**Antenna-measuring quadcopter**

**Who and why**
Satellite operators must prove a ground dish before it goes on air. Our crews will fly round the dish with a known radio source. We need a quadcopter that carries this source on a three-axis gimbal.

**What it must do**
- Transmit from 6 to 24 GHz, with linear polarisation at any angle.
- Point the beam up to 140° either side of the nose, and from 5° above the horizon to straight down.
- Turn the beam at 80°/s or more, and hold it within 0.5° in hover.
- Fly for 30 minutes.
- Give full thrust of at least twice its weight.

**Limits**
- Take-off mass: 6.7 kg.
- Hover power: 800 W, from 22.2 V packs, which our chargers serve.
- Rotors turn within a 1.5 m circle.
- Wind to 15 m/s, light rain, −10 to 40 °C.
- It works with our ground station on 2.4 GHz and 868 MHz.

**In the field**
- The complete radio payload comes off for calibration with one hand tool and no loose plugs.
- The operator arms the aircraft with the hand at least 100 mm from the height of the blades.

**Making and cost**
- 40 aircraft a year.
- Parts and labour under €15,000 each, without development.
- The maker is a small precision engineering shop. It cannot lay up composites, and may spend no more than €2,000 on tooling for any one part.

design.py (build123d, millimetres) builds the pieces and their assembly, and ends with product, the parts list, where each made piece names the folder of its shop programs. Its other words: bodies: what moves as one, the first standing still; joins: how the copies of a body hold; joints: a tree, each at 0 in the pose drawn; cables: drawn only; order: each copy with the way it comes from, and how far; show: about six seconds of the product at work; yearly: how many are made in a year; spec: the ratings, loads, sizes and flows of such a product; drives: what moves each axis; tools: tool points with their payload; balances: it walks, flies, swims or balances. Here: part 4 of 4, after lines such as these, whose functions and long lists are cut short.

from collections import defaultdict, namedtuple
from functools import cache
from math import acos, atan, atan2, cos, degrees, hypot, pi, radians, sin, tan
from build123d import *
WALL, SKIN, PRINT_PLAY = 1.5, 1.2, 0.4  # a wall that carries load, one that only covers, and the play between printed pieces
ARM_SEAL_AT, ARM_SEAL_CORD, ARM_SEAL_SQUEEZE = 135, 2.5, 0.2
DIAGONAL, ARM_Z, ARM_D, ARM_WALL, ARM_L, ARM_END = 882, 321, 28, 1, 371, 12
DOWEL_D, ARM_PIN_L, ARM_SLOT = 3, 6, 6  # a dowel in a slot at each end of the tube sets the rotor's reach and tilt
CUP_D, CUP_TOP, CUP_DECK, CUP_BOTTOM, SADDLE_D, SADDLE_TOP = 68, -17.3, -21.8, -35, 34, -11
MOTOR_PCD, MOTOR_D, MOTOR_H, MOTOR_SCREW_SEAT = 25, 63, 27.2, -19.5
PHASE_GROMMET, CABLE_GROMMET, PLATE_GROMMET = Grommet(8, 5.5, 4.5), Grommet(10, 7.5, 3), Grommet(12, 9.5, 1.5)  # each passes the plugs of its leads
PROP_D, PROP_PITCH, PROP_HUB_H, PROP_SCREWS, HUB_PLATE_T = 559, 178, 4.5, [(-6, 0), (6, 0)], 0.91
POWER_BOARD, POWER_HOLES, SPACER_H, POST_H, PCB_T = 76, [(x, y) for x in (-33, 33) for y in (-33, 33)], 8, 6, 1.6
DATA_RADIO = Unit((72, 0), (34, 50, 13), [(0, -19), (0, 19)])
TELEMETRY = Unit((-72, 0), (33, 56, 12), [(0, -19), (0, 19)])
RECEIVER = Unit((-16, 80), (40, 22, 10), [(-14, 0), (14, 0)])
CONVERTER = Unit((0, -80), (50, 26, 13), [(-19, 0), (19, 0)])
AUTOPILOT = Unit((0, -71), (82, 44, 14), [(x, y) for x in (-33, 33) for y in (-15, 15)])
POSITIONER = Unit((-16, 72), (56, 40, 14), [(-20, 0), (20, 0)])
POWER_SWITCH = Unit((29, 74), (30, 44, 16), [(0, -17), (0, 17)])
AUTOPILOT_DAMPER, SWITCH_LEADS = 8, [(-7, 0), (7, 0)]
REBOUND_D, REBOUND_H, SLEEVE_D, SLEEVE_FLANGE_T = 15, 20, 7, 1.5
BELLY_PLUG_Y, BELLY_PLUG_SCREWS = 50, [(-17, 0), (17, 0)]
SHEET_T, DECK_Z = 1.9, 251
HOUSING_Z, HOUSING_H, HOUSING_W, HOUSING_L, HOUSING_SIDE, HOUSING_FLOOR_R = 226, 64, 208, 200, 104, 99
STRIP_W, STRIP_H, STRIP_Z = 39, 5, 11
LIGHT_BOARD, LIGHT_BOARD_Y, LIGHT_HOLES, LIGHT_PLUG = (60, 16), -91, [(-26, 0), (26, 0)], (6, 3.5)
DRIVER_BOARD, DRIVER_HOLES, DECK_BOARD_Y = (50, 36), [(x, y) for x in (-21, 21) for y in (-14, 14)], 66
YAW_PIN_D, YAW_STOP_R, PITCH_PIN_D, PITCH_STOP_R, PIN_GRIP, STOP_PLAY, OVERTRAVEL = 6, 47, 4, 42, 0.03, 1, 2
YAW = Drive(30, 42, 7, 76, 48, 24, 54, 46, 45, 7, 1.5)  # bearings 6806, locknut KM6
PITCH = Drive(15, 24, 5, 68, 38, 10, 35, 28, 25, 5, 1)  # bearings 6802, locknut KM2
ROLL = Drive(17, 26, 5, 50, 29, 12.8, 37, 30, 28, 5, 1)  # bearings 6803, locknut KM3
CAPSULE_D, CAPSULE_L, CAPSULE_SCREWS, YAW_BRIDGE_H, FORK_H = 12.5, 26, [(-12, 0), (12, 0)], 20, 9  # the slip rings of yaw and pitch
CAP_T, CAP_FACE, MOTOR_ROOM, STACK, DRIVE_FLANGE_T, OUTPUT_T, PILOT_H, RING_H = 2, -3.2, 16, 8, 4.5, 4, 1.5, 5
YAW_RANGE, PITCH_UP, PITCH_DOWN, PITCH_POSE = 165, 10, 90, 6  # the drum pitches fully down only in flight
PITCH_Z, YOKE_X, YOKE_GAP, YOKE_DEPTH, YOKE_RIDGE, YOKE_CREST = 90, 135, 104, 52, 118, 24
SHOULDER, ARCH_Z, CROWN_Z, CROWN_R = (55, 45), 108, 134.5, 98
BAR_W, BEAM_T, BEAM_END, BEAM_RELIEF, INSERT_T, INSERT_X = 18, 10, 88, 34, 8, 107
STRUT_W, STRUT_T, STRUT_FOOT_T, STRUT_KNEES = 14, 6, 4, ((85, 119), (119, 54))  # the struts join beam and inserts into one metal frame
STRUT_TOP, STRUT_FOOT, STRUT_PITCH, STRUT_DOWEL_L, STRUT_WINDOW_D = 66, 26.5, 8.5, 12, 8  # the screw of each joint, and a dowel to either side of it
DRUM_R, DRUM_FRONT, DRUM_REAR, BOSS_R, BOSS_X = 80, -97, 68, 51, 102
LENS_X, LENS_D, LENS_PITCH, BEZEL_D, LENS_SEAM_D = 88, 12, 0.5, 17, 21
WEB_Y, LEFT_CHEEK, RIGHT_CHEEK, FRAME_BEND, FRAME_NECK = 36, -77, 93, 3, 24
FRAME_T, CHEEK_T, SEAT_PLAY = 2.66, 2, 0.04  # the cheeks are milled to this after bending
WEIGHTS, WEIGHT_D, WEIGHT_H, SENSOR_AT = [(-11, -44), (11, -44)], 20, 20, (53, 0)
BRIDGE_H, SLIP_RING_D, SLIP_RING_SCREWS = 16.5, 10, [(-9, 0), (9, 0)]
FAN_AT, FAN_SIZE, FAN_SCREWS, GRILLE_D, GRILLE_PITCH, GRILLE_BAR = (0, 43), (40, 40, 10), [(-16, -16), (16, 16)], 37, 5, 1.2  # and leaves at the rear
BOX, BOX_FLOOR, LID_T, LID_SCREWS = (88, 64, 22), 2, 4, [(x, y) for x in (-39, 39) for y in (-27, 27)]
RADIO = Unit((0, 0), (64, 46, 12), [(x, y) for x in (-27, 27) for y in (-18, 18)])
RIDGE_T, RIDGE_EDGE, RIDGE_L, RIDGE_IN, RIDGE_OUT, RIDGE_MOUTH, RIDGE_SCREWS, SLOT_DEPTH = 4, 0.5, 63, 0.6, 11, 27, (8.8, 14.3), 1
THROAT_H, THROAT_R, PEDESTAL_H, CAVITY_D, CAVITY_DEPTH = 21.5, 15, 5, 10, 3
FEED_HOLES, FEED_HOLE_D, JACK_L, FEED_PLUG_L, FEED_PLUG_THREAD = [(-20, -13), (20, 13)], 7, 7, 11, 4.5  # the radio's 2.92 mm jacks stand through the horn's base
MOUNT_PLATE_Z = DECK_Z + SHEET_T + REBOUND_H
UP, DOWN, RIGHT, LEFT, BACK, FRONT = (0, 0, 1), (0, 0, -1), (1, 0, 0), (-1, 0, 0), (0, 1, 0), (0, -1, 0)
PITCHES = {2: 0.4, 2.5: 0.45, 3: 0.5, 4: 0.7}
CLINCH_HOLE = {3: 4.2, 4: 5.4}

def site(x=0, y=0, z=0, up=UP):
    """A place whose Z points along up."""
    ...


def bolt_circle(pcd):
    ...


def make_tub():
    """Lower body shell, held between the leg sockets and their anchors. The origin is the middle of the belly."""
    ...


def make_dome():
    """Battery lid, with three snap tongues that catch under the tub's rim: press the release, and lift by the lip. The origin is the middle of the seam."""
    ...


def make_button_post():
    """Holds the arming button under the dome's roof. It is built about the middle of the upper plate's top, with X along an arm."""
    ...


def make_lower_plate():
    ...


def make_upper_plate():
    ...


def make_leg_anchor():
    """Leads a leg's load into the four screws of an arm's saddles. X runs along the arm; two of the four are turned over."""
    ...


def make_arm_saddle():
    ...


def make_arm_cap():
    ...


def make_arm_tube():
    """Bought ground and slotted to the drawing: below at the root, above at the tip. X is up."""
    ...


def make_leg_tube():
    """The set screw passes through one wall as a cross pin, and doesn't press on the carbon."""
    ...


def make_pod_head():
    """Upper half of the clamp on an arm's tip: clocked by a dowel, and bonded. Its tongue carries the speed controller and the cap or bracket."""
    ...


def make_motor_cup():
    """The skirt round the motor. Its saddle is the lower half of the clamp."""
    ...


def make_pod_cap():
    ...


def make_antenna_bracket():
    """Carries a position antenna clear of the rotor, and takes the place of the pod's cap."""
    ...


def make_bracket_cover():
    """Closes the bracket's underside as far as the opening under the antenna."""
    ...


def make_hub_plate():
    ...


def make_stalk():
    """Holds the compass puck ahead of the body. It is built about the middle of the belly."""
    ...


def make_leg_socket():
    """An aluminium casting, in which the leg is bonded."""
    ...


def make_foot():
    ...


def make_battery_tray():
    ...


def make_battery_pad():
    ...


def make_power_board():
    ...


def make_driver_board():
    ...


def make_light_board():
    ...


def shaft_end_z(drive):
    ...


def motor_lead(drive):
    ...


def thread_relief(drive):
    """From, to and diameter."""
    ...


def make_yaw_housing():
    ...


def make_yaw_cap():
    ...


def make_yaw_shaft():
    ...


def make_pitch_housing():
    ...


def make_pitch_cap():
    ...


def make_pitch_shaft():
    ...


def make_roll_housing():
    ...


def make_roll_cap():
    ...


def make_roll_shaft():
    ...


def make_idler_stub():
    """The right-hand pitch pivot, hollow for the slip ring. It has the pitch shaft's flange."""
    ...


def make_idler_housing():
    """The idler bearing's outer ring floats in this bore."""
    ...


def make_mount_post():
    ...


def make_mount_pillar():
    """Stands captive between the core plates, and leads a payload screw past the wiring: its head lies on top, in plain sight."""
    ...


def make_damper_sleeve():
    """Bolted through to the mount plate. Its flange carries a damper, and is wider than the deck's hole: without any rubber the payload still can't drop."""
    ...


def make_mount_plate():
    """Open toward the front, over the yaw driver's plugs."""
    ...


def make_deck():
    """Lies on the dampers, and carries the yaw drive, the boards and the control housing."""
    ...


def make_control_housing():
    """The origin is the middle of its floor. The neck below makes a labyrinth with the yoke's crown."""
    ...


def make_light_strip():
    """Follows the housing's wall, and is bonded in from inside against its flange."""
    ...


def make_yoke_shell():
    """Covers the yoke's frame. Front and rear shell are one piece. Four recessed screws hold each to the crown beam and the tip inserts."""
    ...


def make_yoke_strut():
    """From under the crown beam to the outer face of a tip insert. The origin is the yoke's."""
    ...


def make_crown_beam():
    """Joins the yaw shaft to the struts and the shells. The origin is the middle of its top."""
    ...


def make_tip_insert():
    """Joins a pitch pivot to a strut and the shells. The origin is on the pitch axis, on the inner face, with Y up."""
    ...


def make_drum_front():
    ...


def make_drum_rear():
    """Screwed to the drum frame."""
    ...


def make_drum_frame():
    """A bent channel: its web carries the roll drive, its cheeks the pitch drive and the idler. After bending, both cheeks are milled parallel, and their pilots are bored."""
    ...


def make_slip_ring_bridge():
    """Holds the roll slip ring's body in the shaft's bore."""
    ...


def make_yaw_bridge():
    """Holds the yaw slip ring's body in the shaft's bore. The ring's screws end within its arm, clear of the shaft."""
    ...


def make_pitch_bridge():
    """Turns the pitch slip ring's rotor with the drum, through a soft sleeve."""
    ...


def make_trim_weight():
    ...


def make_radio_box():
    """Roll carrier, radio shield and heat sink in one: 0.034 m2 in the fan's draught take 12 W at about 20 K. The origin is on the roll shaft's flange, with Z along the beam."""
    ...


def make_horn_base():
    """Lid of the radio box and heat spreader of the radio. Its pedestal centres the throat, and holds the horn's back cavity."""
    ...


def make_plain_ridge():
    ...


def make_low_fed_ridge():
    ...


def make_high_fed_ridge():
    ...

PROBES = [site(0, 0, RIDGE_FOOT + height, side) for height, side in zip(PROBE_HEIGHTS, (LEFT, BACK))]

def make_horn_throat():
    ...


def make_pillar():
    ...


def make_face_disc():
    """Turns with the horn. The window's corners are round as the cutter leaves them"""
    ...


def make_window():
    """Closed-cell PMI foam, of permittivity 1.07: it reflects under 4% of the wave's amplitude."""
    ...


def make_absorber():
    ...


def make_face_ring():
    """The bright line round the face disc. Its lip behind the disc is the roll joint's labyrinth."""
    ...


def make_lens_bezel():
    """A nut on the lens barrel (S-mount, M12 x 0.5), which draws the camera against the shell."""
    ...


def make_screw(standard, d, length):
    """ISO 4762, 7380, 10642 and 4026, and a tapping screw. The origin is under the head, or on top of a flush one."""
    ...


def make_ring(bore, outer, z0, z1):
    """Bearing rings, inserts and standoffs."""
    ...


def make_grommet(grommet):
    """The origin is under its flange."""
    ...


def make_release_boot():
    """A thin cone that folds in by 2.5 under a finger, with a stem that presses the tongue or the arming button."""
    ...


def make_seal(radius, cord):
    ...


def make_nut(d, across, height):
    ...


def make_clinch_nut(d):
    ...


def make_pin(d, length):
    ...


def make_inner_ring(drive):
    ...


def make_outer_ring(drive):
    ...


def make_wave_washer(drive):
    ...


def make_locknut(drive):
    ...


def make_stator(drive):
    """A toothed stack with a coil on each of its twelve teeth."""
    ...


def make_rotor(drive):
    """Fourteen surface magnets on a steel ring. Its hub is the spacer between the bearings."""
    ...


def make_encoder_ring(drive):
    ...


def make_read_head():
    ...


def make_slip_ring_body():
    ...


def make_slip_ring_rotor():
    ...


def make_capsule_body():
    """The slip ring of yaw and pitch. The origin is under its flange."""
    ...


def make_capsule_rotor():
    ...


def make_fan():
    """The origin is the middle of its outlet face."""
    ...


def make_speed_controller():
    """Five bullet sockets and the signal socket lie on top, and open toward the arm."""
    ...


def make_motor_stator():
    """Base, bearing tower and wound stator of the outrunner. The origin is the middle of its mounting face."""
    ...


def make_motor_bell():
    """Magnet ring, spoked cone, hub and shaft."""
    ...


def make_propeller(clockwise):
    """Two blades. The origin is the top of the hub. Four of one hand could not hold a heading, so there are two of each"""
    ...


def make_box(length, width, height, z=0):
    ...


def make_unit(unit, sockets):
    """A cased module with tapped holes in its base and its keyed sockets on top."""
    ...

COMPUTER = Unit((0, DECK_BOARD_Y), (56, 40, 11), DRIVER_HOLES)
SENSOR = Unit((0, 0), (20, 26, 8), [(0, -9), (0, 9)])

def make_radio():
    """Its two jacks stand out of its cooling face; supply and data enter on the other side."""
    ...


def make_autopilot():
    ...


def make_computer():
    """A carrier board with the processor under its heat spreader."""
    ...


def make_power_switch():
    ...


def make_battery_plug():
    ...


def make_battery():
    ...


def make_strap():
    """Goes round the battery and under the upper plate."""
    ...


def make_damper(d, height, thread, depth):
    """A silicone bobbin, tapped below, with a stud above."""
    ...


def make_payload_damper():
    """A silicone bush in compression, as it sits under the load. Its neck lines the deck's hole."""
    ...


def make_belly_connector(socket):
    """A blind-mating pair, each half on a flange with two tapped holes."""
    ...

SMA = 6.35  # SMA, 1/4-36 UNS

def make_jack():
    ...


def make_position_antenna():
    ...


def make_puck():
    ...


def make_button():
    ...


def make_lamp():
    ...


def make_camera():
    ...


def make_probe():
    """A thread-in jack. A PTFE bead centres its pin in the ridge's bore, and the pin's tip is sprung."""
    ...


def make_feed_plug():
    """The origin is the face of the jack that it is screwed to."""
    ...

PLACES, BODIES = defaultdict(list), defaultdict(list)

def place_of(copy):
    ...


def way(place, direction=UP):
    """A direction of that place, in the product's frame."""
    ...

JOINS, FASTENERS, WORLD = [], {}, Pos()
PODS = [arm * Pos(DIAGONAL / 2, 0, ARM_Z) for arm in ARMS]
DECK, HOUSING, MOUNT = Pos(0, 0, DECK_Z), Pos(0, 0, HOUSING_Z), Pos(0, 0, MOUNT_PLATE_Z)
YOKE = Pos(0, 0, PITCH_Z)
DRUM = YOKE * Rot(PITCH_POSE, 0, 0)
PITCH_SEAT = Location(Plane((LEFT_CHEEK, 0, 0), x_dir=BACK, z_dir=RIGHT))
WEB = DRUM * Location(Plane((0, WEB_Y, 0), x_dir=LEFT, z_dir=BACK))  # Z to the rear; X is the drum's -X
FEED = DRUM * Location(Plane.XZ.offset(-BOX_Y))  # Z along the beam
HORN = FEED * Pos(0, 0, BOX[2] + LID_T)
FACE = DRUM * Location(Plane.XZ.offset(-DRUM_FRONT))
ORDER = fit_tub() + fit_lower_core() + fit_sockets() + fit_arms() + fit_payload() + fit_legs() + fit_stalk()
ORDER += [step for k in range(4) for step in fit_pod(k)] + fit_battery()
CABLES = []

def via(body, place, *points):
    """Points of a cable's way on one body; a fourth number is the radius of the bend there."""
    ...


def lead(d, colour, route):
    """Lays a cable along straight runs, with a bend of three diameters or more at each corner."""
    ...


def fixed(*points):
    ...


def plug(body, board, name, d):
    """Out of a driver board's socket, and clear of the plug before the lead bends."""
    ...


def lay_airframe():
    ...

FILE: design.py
def lay_payload():
    yaw_board, roll_board, pitch_board = (place_of(f"Driver board-{k}") for k in (1, 3, 2))
    computer_z, high = DECK_Z + POST_H + COMPUTER.size[2], MOUNT_PLATE_Z + 11
    winding, yaw_ring, pitch_ring = CAP_FACE - 1, DECK_Z + SHEET_T + YAW_BRIDGE_H, INSERT_X + INSERT_T
    rotor = CAPSULE_L + 6.5

    def from_computer(x, rise=high):
        return fixed((x, DECK_BOARD_Y + 8, computer_z), (x, DECK_BOARD_Y + 8, rise))

    def from_head(body, seat, drive, rise):
        return via(body, seat, (0, drive.outer / 2 + 8, 10), (0, drive.outer / 2 + 8, rise))

    def from_motor(body, seat, drive, rise):
        return via(body, seat, (*motor_lead(drive), winding), (*motor_lead(drive), rise))

    def drum(*points):
        return via("drum", DRUM, *points)

    upper, lower, fold = MOUNT_PLATE_Z - 2.5, computer_z - 5, BELLY_PLUG_Y - 14
    for x, colour in ((-2.4, "red"), (0, "grey"), (2.4, "black")):
        lead(1, colour, fixed((x, BELLY_PLUG_Y, MOUNT_PLATE_Z + SHEET_T), (x, BELLY_PLUG_Y, upper), (x, fold, upper), (x, fold, lower), (x, DECK_BOARD_Y - 19.5, lower)))
    lead(2.5, "black", from_computer(-10) + fixed((-34, 60, high), (-30, -60, high)) + plug("frame", yaw_board, "bus in", 4)[::-1])
    for side, colour in ((-1, "red"), (1, "black")):
        x, y, beside = LIGHT_PLUG[0], LIGHT_BOARD_Y + 3.6, Pos(0.8 * side, 0)
        outlet = plug("frame", beside * yaw_board, "sensor", 1.5)
        z = outlet[-1][1].Z
        lead(1.1, colour, outlet + via("frame", beside, (-21, y, z), (x, y, z), (x, y, HOUSING_Z + STRIP_Z + LIGHT_PLUG[1])))
    lead(2.5, "blue", from_motor("frame", DECK, YAW, 23.2) + plug("frame", yaw_board, "motor", 2.5)[::-1])
    lead(1.5, "grey", from_head("frame", DECK, YAW, 19) + via("frame", DECK, (-42, 12, 19), (-40, -40, 19)) + plug("frame", yaw_board, "encoder", 1.5)[::-1])
    for d, x, y, top in ((4, 10, 1.5, yaw_ring + 15.5), (1.5, 0, -3, yaw_ring + 8)):
        lead(d, "black", from_computer(x, top) + fixed((x + 24, 62, top), (x + 20, 18, top), (0, y, top), (0, y, yaw_ring + 2)))
    knee, beside = ARCH_Z + 5.5, STRUT_W / 2 + 4.5
    lead(4, "black", via("yoke", YOKE, (0, 0, yaw_ring - rotor - PITCH_Z), (0, 0, knee), (46, beside, knee), (72, beside, knee), (118, beside, 76), (YOKE_X - 5.5, 0, 50), (YOKE_X - 4.7, 0, 0), (pitch_ring + 1, 0, 0)))
    lead(4, "black", drum((pitch_ring - rotor, 0, 0), (68, 0, 0), (68, 22, -38), (64, WEB_Y + 28, -36)) + plug("drum", roll_board, "bus in", 4)[::-1])
    lead(1.5, "black", drum((pitch_ring - rotor, -1, 0), (75, -1, 0), (75, -40, 0), (LENS_X, -60, 0), (LENS_X, DRUM_FRONT + SKIN + 18, 0)))
    lead(3, "black", plug("drum", roll_board, "bus out", 3) + drum((0, WEB_Y + 26, -24)) + plug("drum", pitch_board, "bus in", 3)[::-1])
    lead(2.2, "black", plug("drum", pitch_board, "bus out", 4) + via("drum", WEB, (0, 0, FRAME_T + BRIDGE_H + 9.5), (0, 0, FRAME_T + BRIDGE_H + 2)))
    # The radio's lead lies in a loop on the box's floor, and the fan's in one behind the web: each is plugged in while its cover is held aside.
    (x, y), floor, inlet = RADIO.holes[-1], BOX_FLOOR + 3.5, BOX[2] - RADIO.size[2] - 1.3
    spare = via("feed", FEED, (-3, 0, -10), (-3, 0, floor), (x, 0, floor), (x, y, floor), (-x, y, inlet), (-x, 0, inlet), (-3.5, 0, inlet))
    lead(2.2, "black", via("feed", WEB, (0, 0, FRAME_T + BRIDGE_H - 24)) + spare)
    lead(2.5, "blue", from_motor("drum", WEB, ROLL, 23) + drum((55, WEB_Y + 23, -19)) + plug("drum", roll_board, "motor", 2.5)[::-1])
    lead(1.5, "grey", from_head("drum", WEB, ROLL, 16) + drum((14, WEB_Y + 21, 14), (50, WEB_Y + 21, 17)) + plug("drum", roll_board, "encoder", 1.5)[::-1])
    lead(2.5, "blue", from_motor("drum", DRUM * PITCH_SEAT, PITCH, 15) + drum((-60, WEB_Y - 8, -41), (-60, WEB_Y + 23, -41)) + plug("drum", pitch_board, "motor", 2.5)[::-1])
    lead(1.5, "grey", from_head("drum", DRUM * PITCH_SEAT, PITCH, 17) + drum((-60, WEB_Y - 8, 41), (-60, WEB_Y + 20, 41)) + plug("drum", pitch_board, "encoder", 1.5)[::-1])
    x, front = SENSOR_AT[0], WEB_Y - SENSOR.size[2] - 2
    lead(2, "grey", drum((x, front, 0), (x, front - 8, 0), (x, front - 8, -46), (x, WEB_Y + 21.5, -46)) + plug("drum", roll_board, "sensor", 2)[::-1])
    x, y = FAN_AT[0] + FAN_SIZE[0] / 2, DRUM_REAR - 5
    lead(1.5, "red", drum((x, y, 32), (x + 16, y, 32), (x + 16, y, 19)) + plug("drum", pitch_board, "sensor", 3)[::-1])
    tail, loop = FEED_PLUG_L - FEED_PLUG_THREAD, 26
    for probe, (x, y) in zip(PROBES, FEED_HOLES):
        start = via("feed", HORN * probe, (0, 0, THROAT_R + 3 + JACK_L + tail), (0, 0, THROAT_R + 3 + JACK_L + tail + 5))
        corner = (probe * Pos(0, 0, THROAT_R + 3 + JACK_L + tail + 5)).position
        lead(1.2, "brown", start + via("feed", HORN, (corner.X, corner.Y, loop), (x, y, loop), (x, y, JACK_L + tail)))


lay_airframe()
lay_payload()


# ---------------------------------------------------------------- Assembly


def copies(name, piece):
    return [place * piece for place in PLACES[name]]


def screw_copies(name):
    return copies(name, make_screw(*FASTENERS[name]))


if __name__ == "__main__":
    assembly = Compound(children=[
        *copies("Tub", make_tub()),  # Tub
        *copies("Dome", make_dome()),  # Dome
        *copies("Button post", make_button_post()),  # Button post
        *copies("Lower plate", make_lower_plate()),  # Lower plate
        *copies("Upper plate", make_upper_plate()),  # Upper plate
        *copies("Leg anchor", make_leg_anchor()),  # Leg anchor
        *copies("Arm saddle", make_arm_saddle()),  # Arm saddle
        *copies("Arm cap", make_arm_cap()),  # Arm cap
        *copies("Pod head", make_pod_head()),  # Pod head
        *copies("Motor cup", make_motor_cup()),  # Motor cup
        *copies("Pod cap", make_pod_cap()),  # Pod cap
        *copies("Antenna bracket", make_antenna_bracket()),  # Antenna bracket
        *copies("Bracket cover", make_bracket_cover()),  # Bracket cover
        *copies("Hub plate", make_hub_plate()),  # Hub plate
        *copies("Stalk", make_stalk()),  # Stalk
        *copies("Leg socket", make_leg_socket()),  # Leg socket
        *copies("Foot", make_foot()),  # Foot
        *copies("Battery tray", make_battery_tray()),  # Battery tray
        *copies("Battery pad", make_battery_pad()),  # Battery pad
        *copies("Power board", make_power_board()),  # Power board
        *copies("Driver board", make_driver_board()),  # Driver board
        *copies("Light board", make_light_board()),  # Light board
        *copies("Mount post", make_mount_post()),  # Mount post
        *copies("Mount pillar", make_mount_pillar()),  # Mount pillar
        *copies("Damper sleeve", make_damper_sleeve()),  # Damper sleeve
        *copies("Mount plate", make_mount_plate()),  # Mount plate
        *copies("Deck", make_deck()),  # Deck

        *copies("Control housing", make_control_housing()),  # Control housing
        *copies("Light strip", make_light_strip()),  # Light strip
        *copies("Yaw housing", make_yaw_housing()),  # Yaw housing
        *copies("Yaw cap", make_yaw_cap()),  # Yaw cap
        *copies("Yaw shaft", make_yaw_shaft()),  # Yaw shaft
        *copies("Pitch housing", make_pitch_housing()),  # Pitch housing
        *copies("Pitch cap", make_pitch_cap()),  # Pitch cap
        *copies("Pitch shaft", make_pitch_shaft()),  # Pitch shaft
        *copies("Roll housing", make_roll_housing()),  # Roll housing
        *copies("Roll cap", make_roll_cap()),  # Roll cap
        *copies("Roll shaft", make_roll_shaft()),  # Roll shaft
        *copies("Idler stub", make_idler_stub()),  # Idler stub
        *copies("Idler housing", make_idler_housing()),  # Idler housing
        *copies("Crown beam", make_crown_beam()),  # Crown beam
        *copies("Yoke strut", make_yoke_strut()),  # Yoke strut
        *copies("Tip insert", make_tip_insert()),  # Tip insert
        *copies("Yoke shell", make_yoke_shell()),  # Yoke shell
        *copies("Drum front", make_drum_front()),  # Drum front
        *copies("Drum rear", make_drum_rear()),  # Drum rear
        *copies("Drum frame", make_drum_frame()),  # Drum frame
        *copies("Slip ring bridge", make_slip_ring_bridge()),  # Slip ring bridge
        *copies("Yaw bridge", make_yaw_bridge()),  # Yaw bridge
        *copies("Pitch bridge", make_pitch_bridge()),  # Pitch bridge
        *copies("Trim weight", make_trim_weight()),  # Trim weight
        *copies("Radio box", make_radio_box()),  # Radio box
        *copies("Horn base", make_horn_base()),  # Horn base
        *copies("Plain ridge", make_plain_ridge()),  # Plain ridge
        *copies("Low fed ridge", make_low_fed_ridge()),  # Low fed ridge
        *copies("High fed ridge", make_high_fed_ridge()),  # High fed ridge
        *copies("Horn throat", make_horn_throat()),  # Horn throat
        *copies("Pillar", make_pillar()),  # Pillar
        *copies("Face disc", make_face_disc()),  # Face disc
        *copies("Window", make_window()),  # Window
        *copies("Absorber", make_absorber()),  # Absorber
        *copies("Face ring", make_face_ring()),  # Face ring
        *copies("Lens bezel", make_lens_bezel()),  # Lens bezel
        *copies("Arm tube", make_arm_tube()),  # Arm tube
        *copies("Leg tube", make_leg_tube()),  # Leg tube
        *copies("Motor stator", make_motor_stator()),  # Motor stator
        *copies("Motor bell", make_motor_bell()),  # Motor bell
        *copies("Propeller CW", make_propeller(True)),  # Propeller CW
        *copies("Propeller CCW", make_propeller(False)),  # Propeller CCW
        *copies("Speed controller", make_speed_controller()),  # Speed controller
        *copies("Thermal pad", make_box(14, 28, 1)),  # Thermal pad
        *copies("Position antenna", make_position_antenna()),  # Position antenna
        *copies("Link antenna", make_box(40, 10, 1)),  # Link antenna
        *copies("Antenna jack", make_jack()),  # Antenna jack
        *copies("Jack nut", make_nut(SMA, 8, 2)),  # Jack nut
        *copies("Compass puck", make_puck()),  # Compass puck
        *copies("Battery", make_battery()),  # Battery
        *copies("Battery strap", make_strap()),  # Battery strap
        *copies("Battery plug", make_battery_plug()),  # Battery plug
        *copies("Power switch", make_power_switch()),  # Power switch
        *copies("Autopilot", make_autopilot()),  # Autopilot
        *copies("Autopilot damper", make_damper(8, AUTOPILOT_DAMPER, 3, 5)),  # Autopilot damper
        *copies("Position receiver", make_unit(POSITIONER, [(-20, 12), (0, 12), (20, 12)])),  # Position receiver
        *copies("Data radio", make_unit(DATA_RADIO, [(0, -14), (0, 0), (0, 14)])),  # Data radio
        *copies("Telemetry radio", make_unit(TELEMETRY, [(0, -14), (0, 0), (0, 14)])),  # Telemetry radio
        *copies("Pilot receiver", make_unit(RECEIVER, [(-10, 0), (0, 0), (10, 0)])),  # Pilot receiver
        *copies("Payload converter", make_unit(CONVERTER, [(-12, 0), (12, 0)])),  # Payload converter
        *copies("Arming button", make_button()),  # Arming button
        *copies("Button nut", make_nut(8, 10, 2)),  # Button nut
        *copies("Status lamp", make_lamp()),  # Status lamp
        *copies("Board spacer", make_nut(3, 5.5, SPACER_H)),  # Board spacer
        *copies("Payload socket", make_belly_connector(True)),  # Payload socket
        *copies("Payload plug", make_belly_connector(False)),  # Payload plug
        *copies("Payload damper", make_payload_damper()),  # Payload damper
        *copies("Rebound damper", make_ring(SLEEVE_D, REBOUND_D, 0, REBOUND_H)),  # Rebound damper
        *copies("Payload computer", make_computer()),  # Payload computer
        *copies("Yaw bearing inner", make_inner_ring(YAW)),  # Yaw bearing inner
        *copies("Yaw bearing outer", make_outer_ring(YAW)),  # Yaw bearing outer
        *copies("Yaw wave washer", make_wave_washer(YAW)),  # Yaw wave washer
        *copies("Yaw stator", make_stator(YAW)),  # Yaw stator
        *copies("Yaw rotor", make_rotor(YAW)),  # Yaw rotor
        *copies("Yaw encoder ring", make_encoder_ring(YAW)),  # Yaw encoder ring
        *copies("Yaw locknut", make_locknut(YAW)),  # Yaw locknut
        *copies("Pitch bearing inner", make_inner_ring(PITCH)),  # Pitch bearing inner
        *copies("Pitch bearing outer", make_outer_ring(PITCH)),  # Pitch bearing outer
        *copies("Pitch wave washer", make_wave_washer(PITCH)),  # Pitch wave washer
        *copies("Pitch stator", make_stator(PITCH)),  # Pitch stator
        *copies("Pitch rotor", make_rotor(PITCH)),  # Pitch rotor
        *copies("Pitch encoder ring", make_encoder_ring(PITCH)),  # Pitch encoder ring
        *copies("Pitch locknut", make_locknut(PITCH)),  # Pitch locknut
        *copies("Roll bearing inner", make_inner_ring(ROLL)),  # Roll bearing inner
        *copies("Roll bearing outer", make_outer_ring(ROLL)),  # Roll bearing outer
        *copies("Roll wave washer", make_wave_washer(ROLL)),  # Roll wave washer
        *copies("Roll stator", make_stator(ROLL)),  # Roll stator
        *copies("Roll rotor", make_rotor(ROLL)),  # Roll rotor
        *copies("Roll encoder ring", make_encoder_ring(ROLL)),  # Roll encoder ring
        *copies("Roll locknut", make_locknut(ROLL)),  # Roll locknut
        *copies("Read head", make_read_head()),  # Read head
        *copies("Slip ring body", make_slip_ring_body()),  # Slip ring body
        *copies("Slip ring rotor", make_slip_ring_rotor()),  # Slip ring rotor
        *copies("Slip ring sleeve", make_ring(4.8, ROLL.hollow + 0.2, -6.5, -1)),  # Slip ring sleeve
        *copies("Capsule body", make_capsule_body()),  # Capsule body
        *copies("Capsule rotor", make_capsule_rotor()),  # Capsule rotor
        *copies("Yaw ring sleeve", make_ring(4.8, YAW.hollow + 0.2, -6.5, -1)),  # Yaw ring sleeve
        *copies("Fan", make_fan()),  # Fan
        *copies("Inertial sensor", make_unit(SENSOR, [(0, 0)])),  # Inertial sensor
        *copies("Radio module", make_radio()),  # Radio module
        *copies("Feed probe", make_probe()),  # Feed probe
        *copies("Feed plug", make_feed_plug()),  # Feed plug
        *copies("Sighting camera", make_camera()),  # Sighting camera
        *copies("Phase grommet", make_grommet(PHASE_GROMMET)),  # Phase grommet
        *copies("Cable grommet", make_grommet(CABLE_GROMMET)),  # Cable grommet
        *copies("Plate grommet", make_grommet(PLATE_GROMMET)),  # Plate grommet
        *copies("Release boot", make_release_boot()),  # Release boot
        *copies("Arm seal", make_seal((ARM_D + ARM_SEAL_CORD) / 2, ARM_SEAL_CORD)),  # Arm seal
        *copies("Insert M2", make_ring(2, 3, -4, 0)),  # Insert M2
        *copies("Insert M3", make_ring(3, 4, -6, 0)),  # Insert M3
        *copies("Standoff", make_ring(3, CLINCH_HOLE[3], 0, POST_H)),  # Standoff
        *copies("Clinch nut M3", make_clinch_nut(3)),  # Clinch nut M3
        *copies("Clinch nut M4", make_clinch_nut(4)),  # Clinch nut M4
        *copies("Tray nut", make_nut(3, 5.5, 4)),  # Tray nut
        *copies("Yaw stop pin", make_pin(YAW_PIN_D, 20)),  # Yaw stop pin
        *copies("Pitch stop pin", make_pin(PITCH_PIN_D, 16)),  # Pitch stop pin
        *copies("Arm pin", make_pin(DOWEL_D, ARM_PIN_L)),  # Arm pin
        *copies("Strut dowel", make_pin(DOWEL_D, STRUT_DOWEL_L)),  # Strut dowel
        *screw_copies("Unit screw"),  # Unit screw
        *screw_copies("Saddle screw"),  # Saddle screw
        *screw_copies("Spacer screw"),  # Spacer screw
        *screw_copies("Board screw"),  # Board screw
        *screw_copies("Tray screw"),  # Tray screw
        *screw_copies("Clamp screw"),  # Clamp screw
        *screw_copies("Motor screw"),  # Motor screw
        *screw_copies("Pod screw"),  # Pod screw
        *screw_copies("Tongue screw"),  # Tongue screw
        *screw_copies("Propeller screw"),  # Propeller screw
        *screw_copies("Socket screw"),  # Socket screw
        *screw_copies("Leg set screw"),  # Leg set screw
        *screw_copies("Stalk screw"),  # Stalk screw
        *screw_copies("Read head screw"),  # Read head screw
        *screw_copies("Drive screw"),  # Drive screw
        *screw_copies("Damper screw"),  # Damper screw
        *screw_copies("Mount screw"),  # Mount screw
        *screw_copies("Light screw"),  # Light screw
        *screw_copies("Housing screw"),  # Housing screw
        *screw_copies("Ridge screw"),  # Ridge screw
        *screw_copies("Pillar screw"),  # Pillar screw
        *screw_copies("Radio screw"),  # Radio screw
        *screw_copies("Idler screw"),  # Idler screw
        *screw_copies("Bridge screw"),  # Bridge screw
        *screw_copies("Slip ring screw"),  # Slip ring screw
        *screw_copies("Weight screw"),  # Weight screw
        *screw_copies("Box screw"),  # Box screw
        *screw_copies("Shell screw"),  # Shell screw
        *screw_copies("Drum screw"),  # Drum screw
        *screw_copies("Face screw"),  # Face screw
        *screw_copies("Flange screw"),  # Flange screw
        *screw_copies("Yoke screw"),  # Yoke screw
        *screw_copies("Strut top screw"),  # Strut top screw
        *screw_copies("Strut foot screw"),  # Strut foot screw
        *screw_copies("Payload screw"),  # Payload screw
        *screw_copies("Web screw"),  # Web screw
        *screw_copies("Capsule screw"),  # Capsule screw
        *screw_copies("Fan screw"),  # Fan screw
    ])


def made(folder, material, finish, **more):
    return {"folder": folder, "material": material, "finish": finish, **more}


def bought(name, grams, finish, threads=(), **more):
    return {"bought": name, "grams": grams, "finish": finish, **({"threads": list(threads)} if threads else {}), **more}


def thread(male, d, pitch, z0, z1, x=0, y=0):
    return {"male": male, "d": d, "pitch": pitch, "from": [x, y, z0], "to": [x, y, z1]}


def female(points, d, z0, z1):
    return [thread(False, d, PITCHES[d], z0, z1, x, y) for x, y in points]


def under(unit):
    return female(unit.holes, 3, 0, 7)


def sma(male, z0, z1):
    return [thread(male, SMA, 0.706, z0, z1)]


def shaft_thread(drive):
    return [thread(True, drive.bore, drive.thread, shaft_end_z(drive), thread_relief(drive)[1])]


def lens_thread(male, z0):
    return [thread(male, LENS_D, LENS_PITCH, 1.6, z0)]


def screw_entry(standard, d, length):
    """Black titanium; countersunk, set and tapping screws are stainless steel."""
    entry = {"bought": f"{standard} {'M' * standard.startswith('ISO')}{d}x{length}"}
    if standard in ("ISO10642", "ISO4026", "TAPPING"):
        return {**entry, "material": "stainless steel 304", "finish": "stainless steel"}
    return {**entry, "material": "titanium", "finish": ANODISED}


def hinge(name, on_body, moves, place, **more):
    return {"name": name, "type": "hinge", "on": on_body, "moves": moves, "at": list(place.position), "axis": way(place), **more}


def spin(turns):
    return {f"rotor {k + 1}": 360 * turns * (1 if k % 2 else -1) for k in range(4)}


NYLON, LAMINATE, ALUMINIUM, STRONG, SHEET = "PA12", "phenolic laminate", "aluminium 6061-T6", "aluminium 7075-T6", "aluminium 5052-H32"
CAST = "aluminium A356"
CARBON, CARBON_PLATE, PROPELLER, BLACK, ANODISED, BRIGHT = "#26282b paint", "#2a2b2d plastic", "#3a3a38 plastic", "#1b1c1e plastic", "#1c1e21 anodised", "aluminium"
MOTOR = "brushless outrunner motor 5510, 300 rpm/V, 6S, 19 A rated, 32 A peak, with two bearings and circlip"
YAW_MOTOR = "frameless torque motor 76 x 8, 12 V, 0.5 N m rated at 1.3 A, 0.9 N m peak at 2.4 A"
PITCH_MOTOR = "frameless torque motor 68 x 8, 12 V, 0.4 N m rated at 1.4 A, 0.7 N m peak at 2.4 A"
CAPSULE = "capsule slip ring 12.5 mm, 18 ways, 2 A"
ROLL_MOTOR = "frameless torque motor 50 x 8, 12 V, 0.1 N m rated at 1.2 A, 0.2 N m peak at 2.4 A"

product = {
    "name": "Antenna-measuring quadcopter",
    "yearly": 40,
    "pieces": {
        "Tub": made("tub", NYLON, CARBON),
        "Dome": made("dome", NYLON, CARBON),
        "Button post": made("button_post", NYLON, BLACK),
        "Lower plate": made("lower_plate", STRONG, ANODISED),
        "Upper plate": made("upper_plate", STRONG, ANODISED),
        "Leg anchor": made("leg_anchor", ALUMINIUM, ANODISED),
        "Arm saddle": made("arm_saddle", ALUMINIUM, ANODISED),
        "Arm cap": made("arm_cap", ALUMINIUM, ANODISED),
        "Pod head": made("pod_head", ALUMINIUM, ANODISED),
        "Motor cup": made("motor_cup", ALUMINIUM, ANODISED),
        "Pod cap": made("pod_cap", NYLON, BLACK),
        "Antenna bracket": made("antenna_bracket", ALUMINIUM, ANODISED),
        "Bracket cover": made("bracket_cover", NYLON, BLACK),
        "Hub plate": made("hub_plate", SHEET, ANODISED),
        "Stalk": made("stalk", NYLON, BLACK),
        "Leg socket": made("leg_socket", CAST, "#1b1c1e paint"),
        "Foot": made("foot", "rubber EPDM", "black rubber"),
        "Battery tray": made("battery_tray", SHEET, ANODISED),
        "Battery pad": made("battery_pad", "foam", "black foam"),
        "Power board": made("power_board", "FR4", "green plastic"),
        "Driver board": made("driver_board", "FR4", "green plastic"),
        "Light board": made("light_board", "FR4", "green plastic"),
        "Mount post": made("mount_post", ALUMINIUM, BRIGHT),
        "Mount pillar": made("mount_pillar", ALUMINIUM, BRIGHT),
        "Damper sleeve": made("damper_sleeve", ALUMINIUM, BRIGHT),
        "Mount plate": made("mount_plate", SHEET, BRIGHT),
        "Deck": made("deck", ALUMINIUM, BRIGHT),
        "Control housing": made("control_housing", NYLON, BLACK),
        "Light strip": made("light_strip", "resin", "white plastic"),
        "Yaw housing": made("yaw_housing", ALUMINIUM, BRIGHT),
        "Yaw cap": made("yaw_cap", ALUMINIUM, BRIGHT),
        "Yaw shaft": made("yaw_shaft", STRONG, BRIGHT, threads=shaft_thread(YAW)),
        "Pitch housing": made("pitch_housing", ALUMINIUM, BRIGHT),
        "Pitch cap": made("pitch_cap", ALUMINIUM, BRIGHT),
        "Pitch shaft": made("pitch_shaft", STRONG, BRIGHT, threads=shaft_thread(PITCH)),
        "Roll housing": made("roll_housing", ALUMINIUM, BRIGHT),
        "Roll cap": made("roll_cap", ALUMINIUM, BRIGHT),
        "Roll shaft": made("roll_shaft", STRONG, BRIGHT, threads=shaft_thread(ROLL)),
        "Idler stub": made("idler_stub", STRONG, BRIGHT),
        "Idler housing": made("idler_housing", ALUMINIUM, BRIGHT),
        "Crown beam": made("crown_beam", ALUMINIUM, BRIGHT),
        "Yoke strut": made("yoke_strut", ALUMINIUM, BRIGHT),
        "Tip insert": made("tip_insert", ALUMINIUM, BRIGHT),
        "Yoke shell": made("yoke_shell", NYLON, CARBON),
        "Drum front": made("drum_front", NYLON, CARBON),
        "Drum rear": made("drum_rear", NYLON, CARBON),
        "Drum frame": made("drum_frame", SHEET, BRIGHT),
        "Slip ring bridge": made("slip_ring_bridge", NYLON, BLACK),
        "Yaw bridge": made("yaw_bridge", NYLON, BLACK),
        "Pitch bridge": made("pitch_bridge", NYLON, BLACK),
        "Trim weight": made("trim_weight", "brass C360", "brass"),
        "Radio box": made("radio_box", ALUMINIUM, ANODISED),
        "Horn base": made("horn_base", ALUMINIUM, BRIGHT),
        "Plain ridge": made("plain_ridge", ALUMINIUM, BRIGHT),
        "Low fed ridge": made("low_fed_ridge", ALUMINIUM, BRIGHT),
        "High fed ridge": made("high_fed_ridge", ALUMINIUM, BRIGHT),
        "Horn throat": made("horn_throat", ALUMINIUM, BRIGHT),
        "Pillar": made("pillar", "acetal (POM)", "white plastic"),
        "Face disc": made("face_disc", LAMINATE, CARBON_PLATE),
        "Window": made("window", "foam", "#c4c4c4 foam"),
        "Absorber": made("absorber", "foam", "black foam"),
        "Face ring": made("face_ring", ALUMINIUM, BRIGHT),
        "Lens bezel": made("lens_bezel", ALUMINIUM, BRIGHT, threads=lens_thread(False, PRINT_PLAY - SKIN)),
        "Arm tube": bought("roll-wrapped carbon fibre tube 28 x 26 x 371, ground to 0.05, ends slotted", 48, CARBON_PLATE, material="carbon fibre"),
        "Leg tube": bought("roll-wrapped carbon fibre tube 12 x 10 x 320, ground to 0.05, cross-drilled", 17, BLACK, material="carbon fibre"),
        "Motor stator": bought(MOTOR, 88, "#20303c paint", female(bolt_circle(MOTOR_PCD), 3, 0, -4)),
        "Motor bell": bought(MOTOR, 57, ANODISED, female(PROP_SCREWS, 3, -MOTOR_H, -21.2)),
        "Propeller CW": bought("carbon propeller 22 x 7 in, clockwise", 48, PROPELLER, material="carbon fibre"),
        "Propeller CCW": bought("carbon propeller 22 x 7 in, counter-clockwise", 48, PROPELLER, material="carbon fibre"),
        "Speed controller": bought("brushless speed controller 6S 40 A with current limit and bullet sockets, coated", 8, "blue plastic"),
        "Thermal pad": bought("adhesive thermal pad 14 x 28 x 1", 1, "grey rubber"),
        "Position antenna": bought("helical GNSS antenna L1/L2, SMA", 24, BLACK, sma(False, 2.5, 9)),
        "Link antenna": bought("self-adhesive flat antenna 868 MHz / 2.4 GHz", 1, BLACK),
        "Antenna jack": bought("SMA bulkhead jack", 3, "brass", sma(True, 0, 10)),
        "Jack nut": bought("SMA panel nut 1/4-36", 0.4, "brass", sma(False, 0, 2)),
        "Compass puck": bought("GNSS and compass module with adhesive pad, CAN, 5 V", 49, BLACK),
        "Battery": bought("lithium battery pack 6S 22.2 V 20 Ah 444 Wh with protection board and thermistor", 1780, "#30343a plastic"),
        "Battery strap": bought("hook and loop strap 20 mm", 8, "black fabric", material="fabric"),
        "Battery plug": bought("anti-spark plug with 8 mm contacts, 150 A", 16, "yellow plastic"),
        "Power switch": bought("solid-state main switch with current sensor and fuse, 60 V 200 A, 150 A inlet", 42, BLACK, under(POWER_SWITCH)),
        "Autopilot": bought("flight controller with three inertial sensors and barometers, 5 V 3 W", 73, "orange plastic", under(AUTOPILOT)),
        "Autopilot damper": bought("vibration damper 8 x 8 M3, stud and tapped hole", 1.5, "black rubber", female([(0, 0)], 3, 0, 5) + [thread(True, 3, 0.5, AUTOPILOT_DAMPER, AUTOPILOT_DAMPER + 5)]),
        "Position receiver": bought("dual-antenna RTK GNSS receiver, 5 V 1 W", 38, "aluminium", under(POSITIONER)),
        "Data radio": bought("2.4 GHz data radio, 5 V 4 W", 28, "aluminium", under(DATA_RADIO)),
        "Telemetry radio": bought("868 MHz telemetry radio, 5 V 2 W", 18, "aluminium", under(TELEMETRY)),
        "Pilot receiver": bought("remote control receiver with two antenna sockets, 5 V 0.3 W", 10, BLACK, under(RECEIVER)),
        "Payload converter": bought("DC-DC converter module 18-26 V to 12 V 10 A, filtered, short-circuit proof", 44, "aluminium", under(CONVERTER)),
        "Arming button": bought("sealed push button switch M8 x 0.75, 24 V 0.5 A", 4, "red plastic", [thread(True, 8, 0.75, 0, -11)]),
        "Button nut": bought("panel nut M8 x 0.75", 0.7, "stainless steel", [thread(False, 8, 0.75, 0, 2)]),
        "Status lamp": bought("status LED module, 5 V 0.2 W", 1, "#b9b6a8 plastic"),
        "Board spacer": bought("hexagon spacer M3 x 8, aluminium", 0.4, "aluminium", female([(0, 0)], 3, 0, SPACER_H)),
        "Payload socket": bought("blind-mate socket, 15 poles, 7.5 A", 6, BLACK, female(BELLY_PLUG_SCREWS, 3, 0, 5)),
        "Payload plug": bought("blind-mate plug, 15 poles, 7.5 A", 7, BLACK, female(BELLY_PLUG_SCREWS, 3, 0, 5)),
        "Payload damper": bought("silicone damper bush 18 x 7 x 10 with neck, 10 N/mm", 2.6, "black rubber", material="silicone"),
        "Rebound damper": bought("silicone damper bush 15 x 7 x 20, 3 N/mm", 3, "black rubber", material="silicone"),
        "Payload computer": bought("single-board computer with Ethernet, CAN and three electronically fused outlets, 12 V 5 W", 36, "green plastic"),
        "Yaw bearing inner": bought("thin-section ball bearing 6806-2RS, 30 x 42 x 7", 9, "steel"),
        "Yaw bearing outer": bought("thin-section ball bearing 6806-2RS, 30 x 42 x 7", 17, "steel"),
        "Yaw wave washer": bought("wave washer for a bearing of 42 mm, 60 N at 1 mm", 0.5, "steel", material="spring steel", flexible=True),
        "Yaw stator": bought(YAW_MOTOR, 115, "copper"),
        "Yaw rotor": bought(YAW_MOTOR, 48, "steel"),
        "Yaw encoder ring": bought("magnetic ring for an absolute encoder, bore 30", 12, "blackened steel"),
        "Yaw locknut": bought("bearing locknut KM6 M30 x 1.5", 40, "steel", [thread(False, YAW.bore, YAW.thread, 0, YAW.nut_h)]),
        "Pitch bearing inner": {"bought": "BEARING 6802"},
        "Pitch bearing outer": {"bought": "BEARING 6802"},
        "Pitch wave washer": bought("wave washer for a bearing of 24 mm, 40 N at 1 mm", 0.3, "steel", material="spring steel", flexible=True),
        "Pitch stator": bought(PITCH_MOTOR, 98, "copper"),
        "Pitch rotor": bought(PITCH_MOTOR, 36, "steel"),
        "Pitch encoder ring": bought("magnetic ring for an absolute encoder, bore 15", 6, "blackened steel"),
        "Pitch locknut": bought("bearing locknut KM2 M15 x 1", 10, "steel", [thread(False, PITCH.bore, PITCH.thread, 0, PITCH.nut_h)]),
        "Roll bearing inner": {"bought": "BEARING 6803"},
        "Roll bearing outer": {"bought": "BEARING 6803"},
        "Roll wave washer": bought("wave washer for a bearing of 26 mm, 40 N at 1 mm", 0.3, "steel", material="spring steel", flexible=True),
        "Roll stator": bought(ROLL_MOTOR, 48, "copper"),
        "Roll rotor": bought(ROLL_MOTOR, 20, "steel"),
        "Roll encoder ring": bought("magnetic ring for an absolute encoder, bore 17", 7, "blackened steel"),
        "Roll locknut": bought("bearing locknut KM3 M17 x 1", 13, "steel", [thread(False, ROLL.bore, ROLL.thread, 0, ROLL.nut_h)]),
        "Read head": bought("absolute encoder read head, 17 bit, 3.3 V", 2, BLACK),
        "Slip ring body": bought("capsule slip ring 10 mm, 12 ways, 2 A", 6, BLACK),
        "Slip ring rotor": bought("capsule slip ring 10 mm, 12 ways, 2 A", 1, BLACK),
        "Slip ring sleeve": bought("slit silicone sleeve 13 x 4.8 x 5.5", 0.7, "black rubber", material="silicone"),
        "Capsule body": bought(CAPSULE, 9, BLACK),
        "Capsule rotor": bought(CAPSULE, 1, BLACK),
        "Yaw ring sleeve": bought("slit silicone sleeve 24.2 x 4.8 x 5.5", 2.7, "black rubber", material="silicone"),
        "Fan": bought("axial fan 40 x 40 x 10, IP55, 12 V 1.2 W, 14 m3/h", 14, BLACK),
        "Inertial sensor": bought("inertial sensor module, CAN, 12 V 0.3 W", 9, "red paint", under(SENSOR)),
        "Radio module": bought("software-defined radio module 6-24 GHz with amplifier and polarisation switch, 12 V 12 W", 85, "aluminium", under(RADIO) + [thread(True, SMA, 0.706, -LID_T - JACK_L, -LID_T, x, -y) for x, y in FEED_HOLES]),
        "Feed probe": bought("2.92 mm thread-in jack M4 with sprung probe", 3, "brass", [thread(True, 4, PITCHES[4], RIDGE_OUT + 0.3, THROAT_R)] + sma(True, THROAT_R + 3 + JACK_L, THROAT_R + 3)),
        "Feed plug": bought("2.92 mm plug on a hand-formable cable 1.2", 2, "stainless steel", sma(False, -FEED_PLUG_THREAD, 0)),
        "Sighting camera": bought("board camera 19 x 19 with M12 lens, 12 V 1 W", 10, "#55585c plastic", lens_thread(True, -SKIN)),
        "Phase grommet": bought("silicone grommet 8 x 5.5", 0.2, "black rubber", material="silicone"),
        "Cable grommet": bought("silicone grommet 10 x 7.5", 0.2, "black rubber", material="silicone"),
        "Plate grommet": bought("silicone grommet 12 x 9.5 for 1.5 mm sheet", 0.2, "black rubber", material="silicone"),
        "Release boot": bought("silicone push-button boot for a 10 mm hole", 0.2, "black rubber", material="silicone"),
        "Arm seal": {"bought": "ORING 28x2.5", "material": "rubber EPDM"},
        "Insert M2": {"bought": "INSERT M2x4"},
        "Insert M3": {"bought": "INSERT M3x6"},
        "Standoff": {"bought": "STANDOFF M3x6"},
        "Clinch nut M3": {"bought": "CLINCH M3"},
        "Clinch nut M4": {"bought": "CLINCH M4"},
        "Tray nut": {"bought": "ISO10511 M3"},
        "Yaw stop pin": {"bought": "ISO2338 6x20"},
        "Pitch stop pin": {"bought": "ISO2338 4x16"},
        "Arm pin": {"bought": "ISO2338 3x6"},
        "Strut dowel": {"bought": "ISO2338 3x12"},
        **{name: screw_entry(*size) for name, size in FASTENERS.items()},
    },
    "bodies": dict(BODIES),
    "joins": JOINS,
    "joints": [
        *[hinge(f"rotor {k + 1}", "frame", f"rotor {k + 1}", pod * Pos(0, 0, CUP_DECK - 10)) for k, pod in enumerate(PODS)],
        hinge("yaw", "frame", "yoke", DECK * Pos(0, 0, -11), range=[-YAW_RANGE, YAW_RANGE]),
        hinge("pitch", "yoke", "drum", YOKE * site(up=RIGHT), range=[-PITCH_UP - PITCH_POSE, PITCH_DOWN - PITCH_POSE], lifted=True),
        hinge("roll", "drum", "feed", WEB * Pos(0, 0, -11)),
    ],
    "drives": [
        *[{"joint": f"rotor {k + 1}", "by": [f"Motor stator-{k + 1}", f"Motor bell-{k + 1}"], "rated": 0.6, "peak": 0.98, "speed": 25500} for k in range(4)],
        {"joint": "yaw", "by": ["Yaw stator-1", "Yaw rotor-1"], "rated": 0.5, "peak": 0.9, "speed": 100},
        {"joint": "pitch", "by": ["Pitch rotor-1", "Pitch stator-1"], "rated": 0.4, "peak": 0.7, "speed": 100},
        {"joint": "roll", "by": ["Roll stator-1", "Roll rotor-1"], "rated": 0.1, "peak": 0.2, "speed": 90},
    ],
    "tools": [{"on": "Window-1", "at": list(FACE.position), "payload_kg": 0}],  # the radio is the payload
    "balances": True,  # it flies
    "cables": CABLES,
    "order": ORDER,
    "show": [
        {"move": {**spin(2), "pitch": -PITCH_POSE}, "light": True, "seconds": 1},
        {"move": {**spin(6), "yaw": -70, "pitch": -PITCH_UP - PITCH_POSE, "roll": 100}, "seconds": 1.4, "steady": True},
        {"move": {**spin(12), "yaw": 100, "pitch": -4, "roll": 240}, "seconds": 2, "steady": True},
        {"move": {**spin(17), "yaw": 0, "pitch": 0, "roll": 360}, "seconds": 1.8, "steady": True},
    ],
    "spec": {"grams": 6700, "volts": 22.2, "watts": 800, "run_hours": 0.5, "loads": [{"on": f"Motor cup-{k + 1}", "newtons": 38, "way": list(UP)} for k in range(4)]},
}
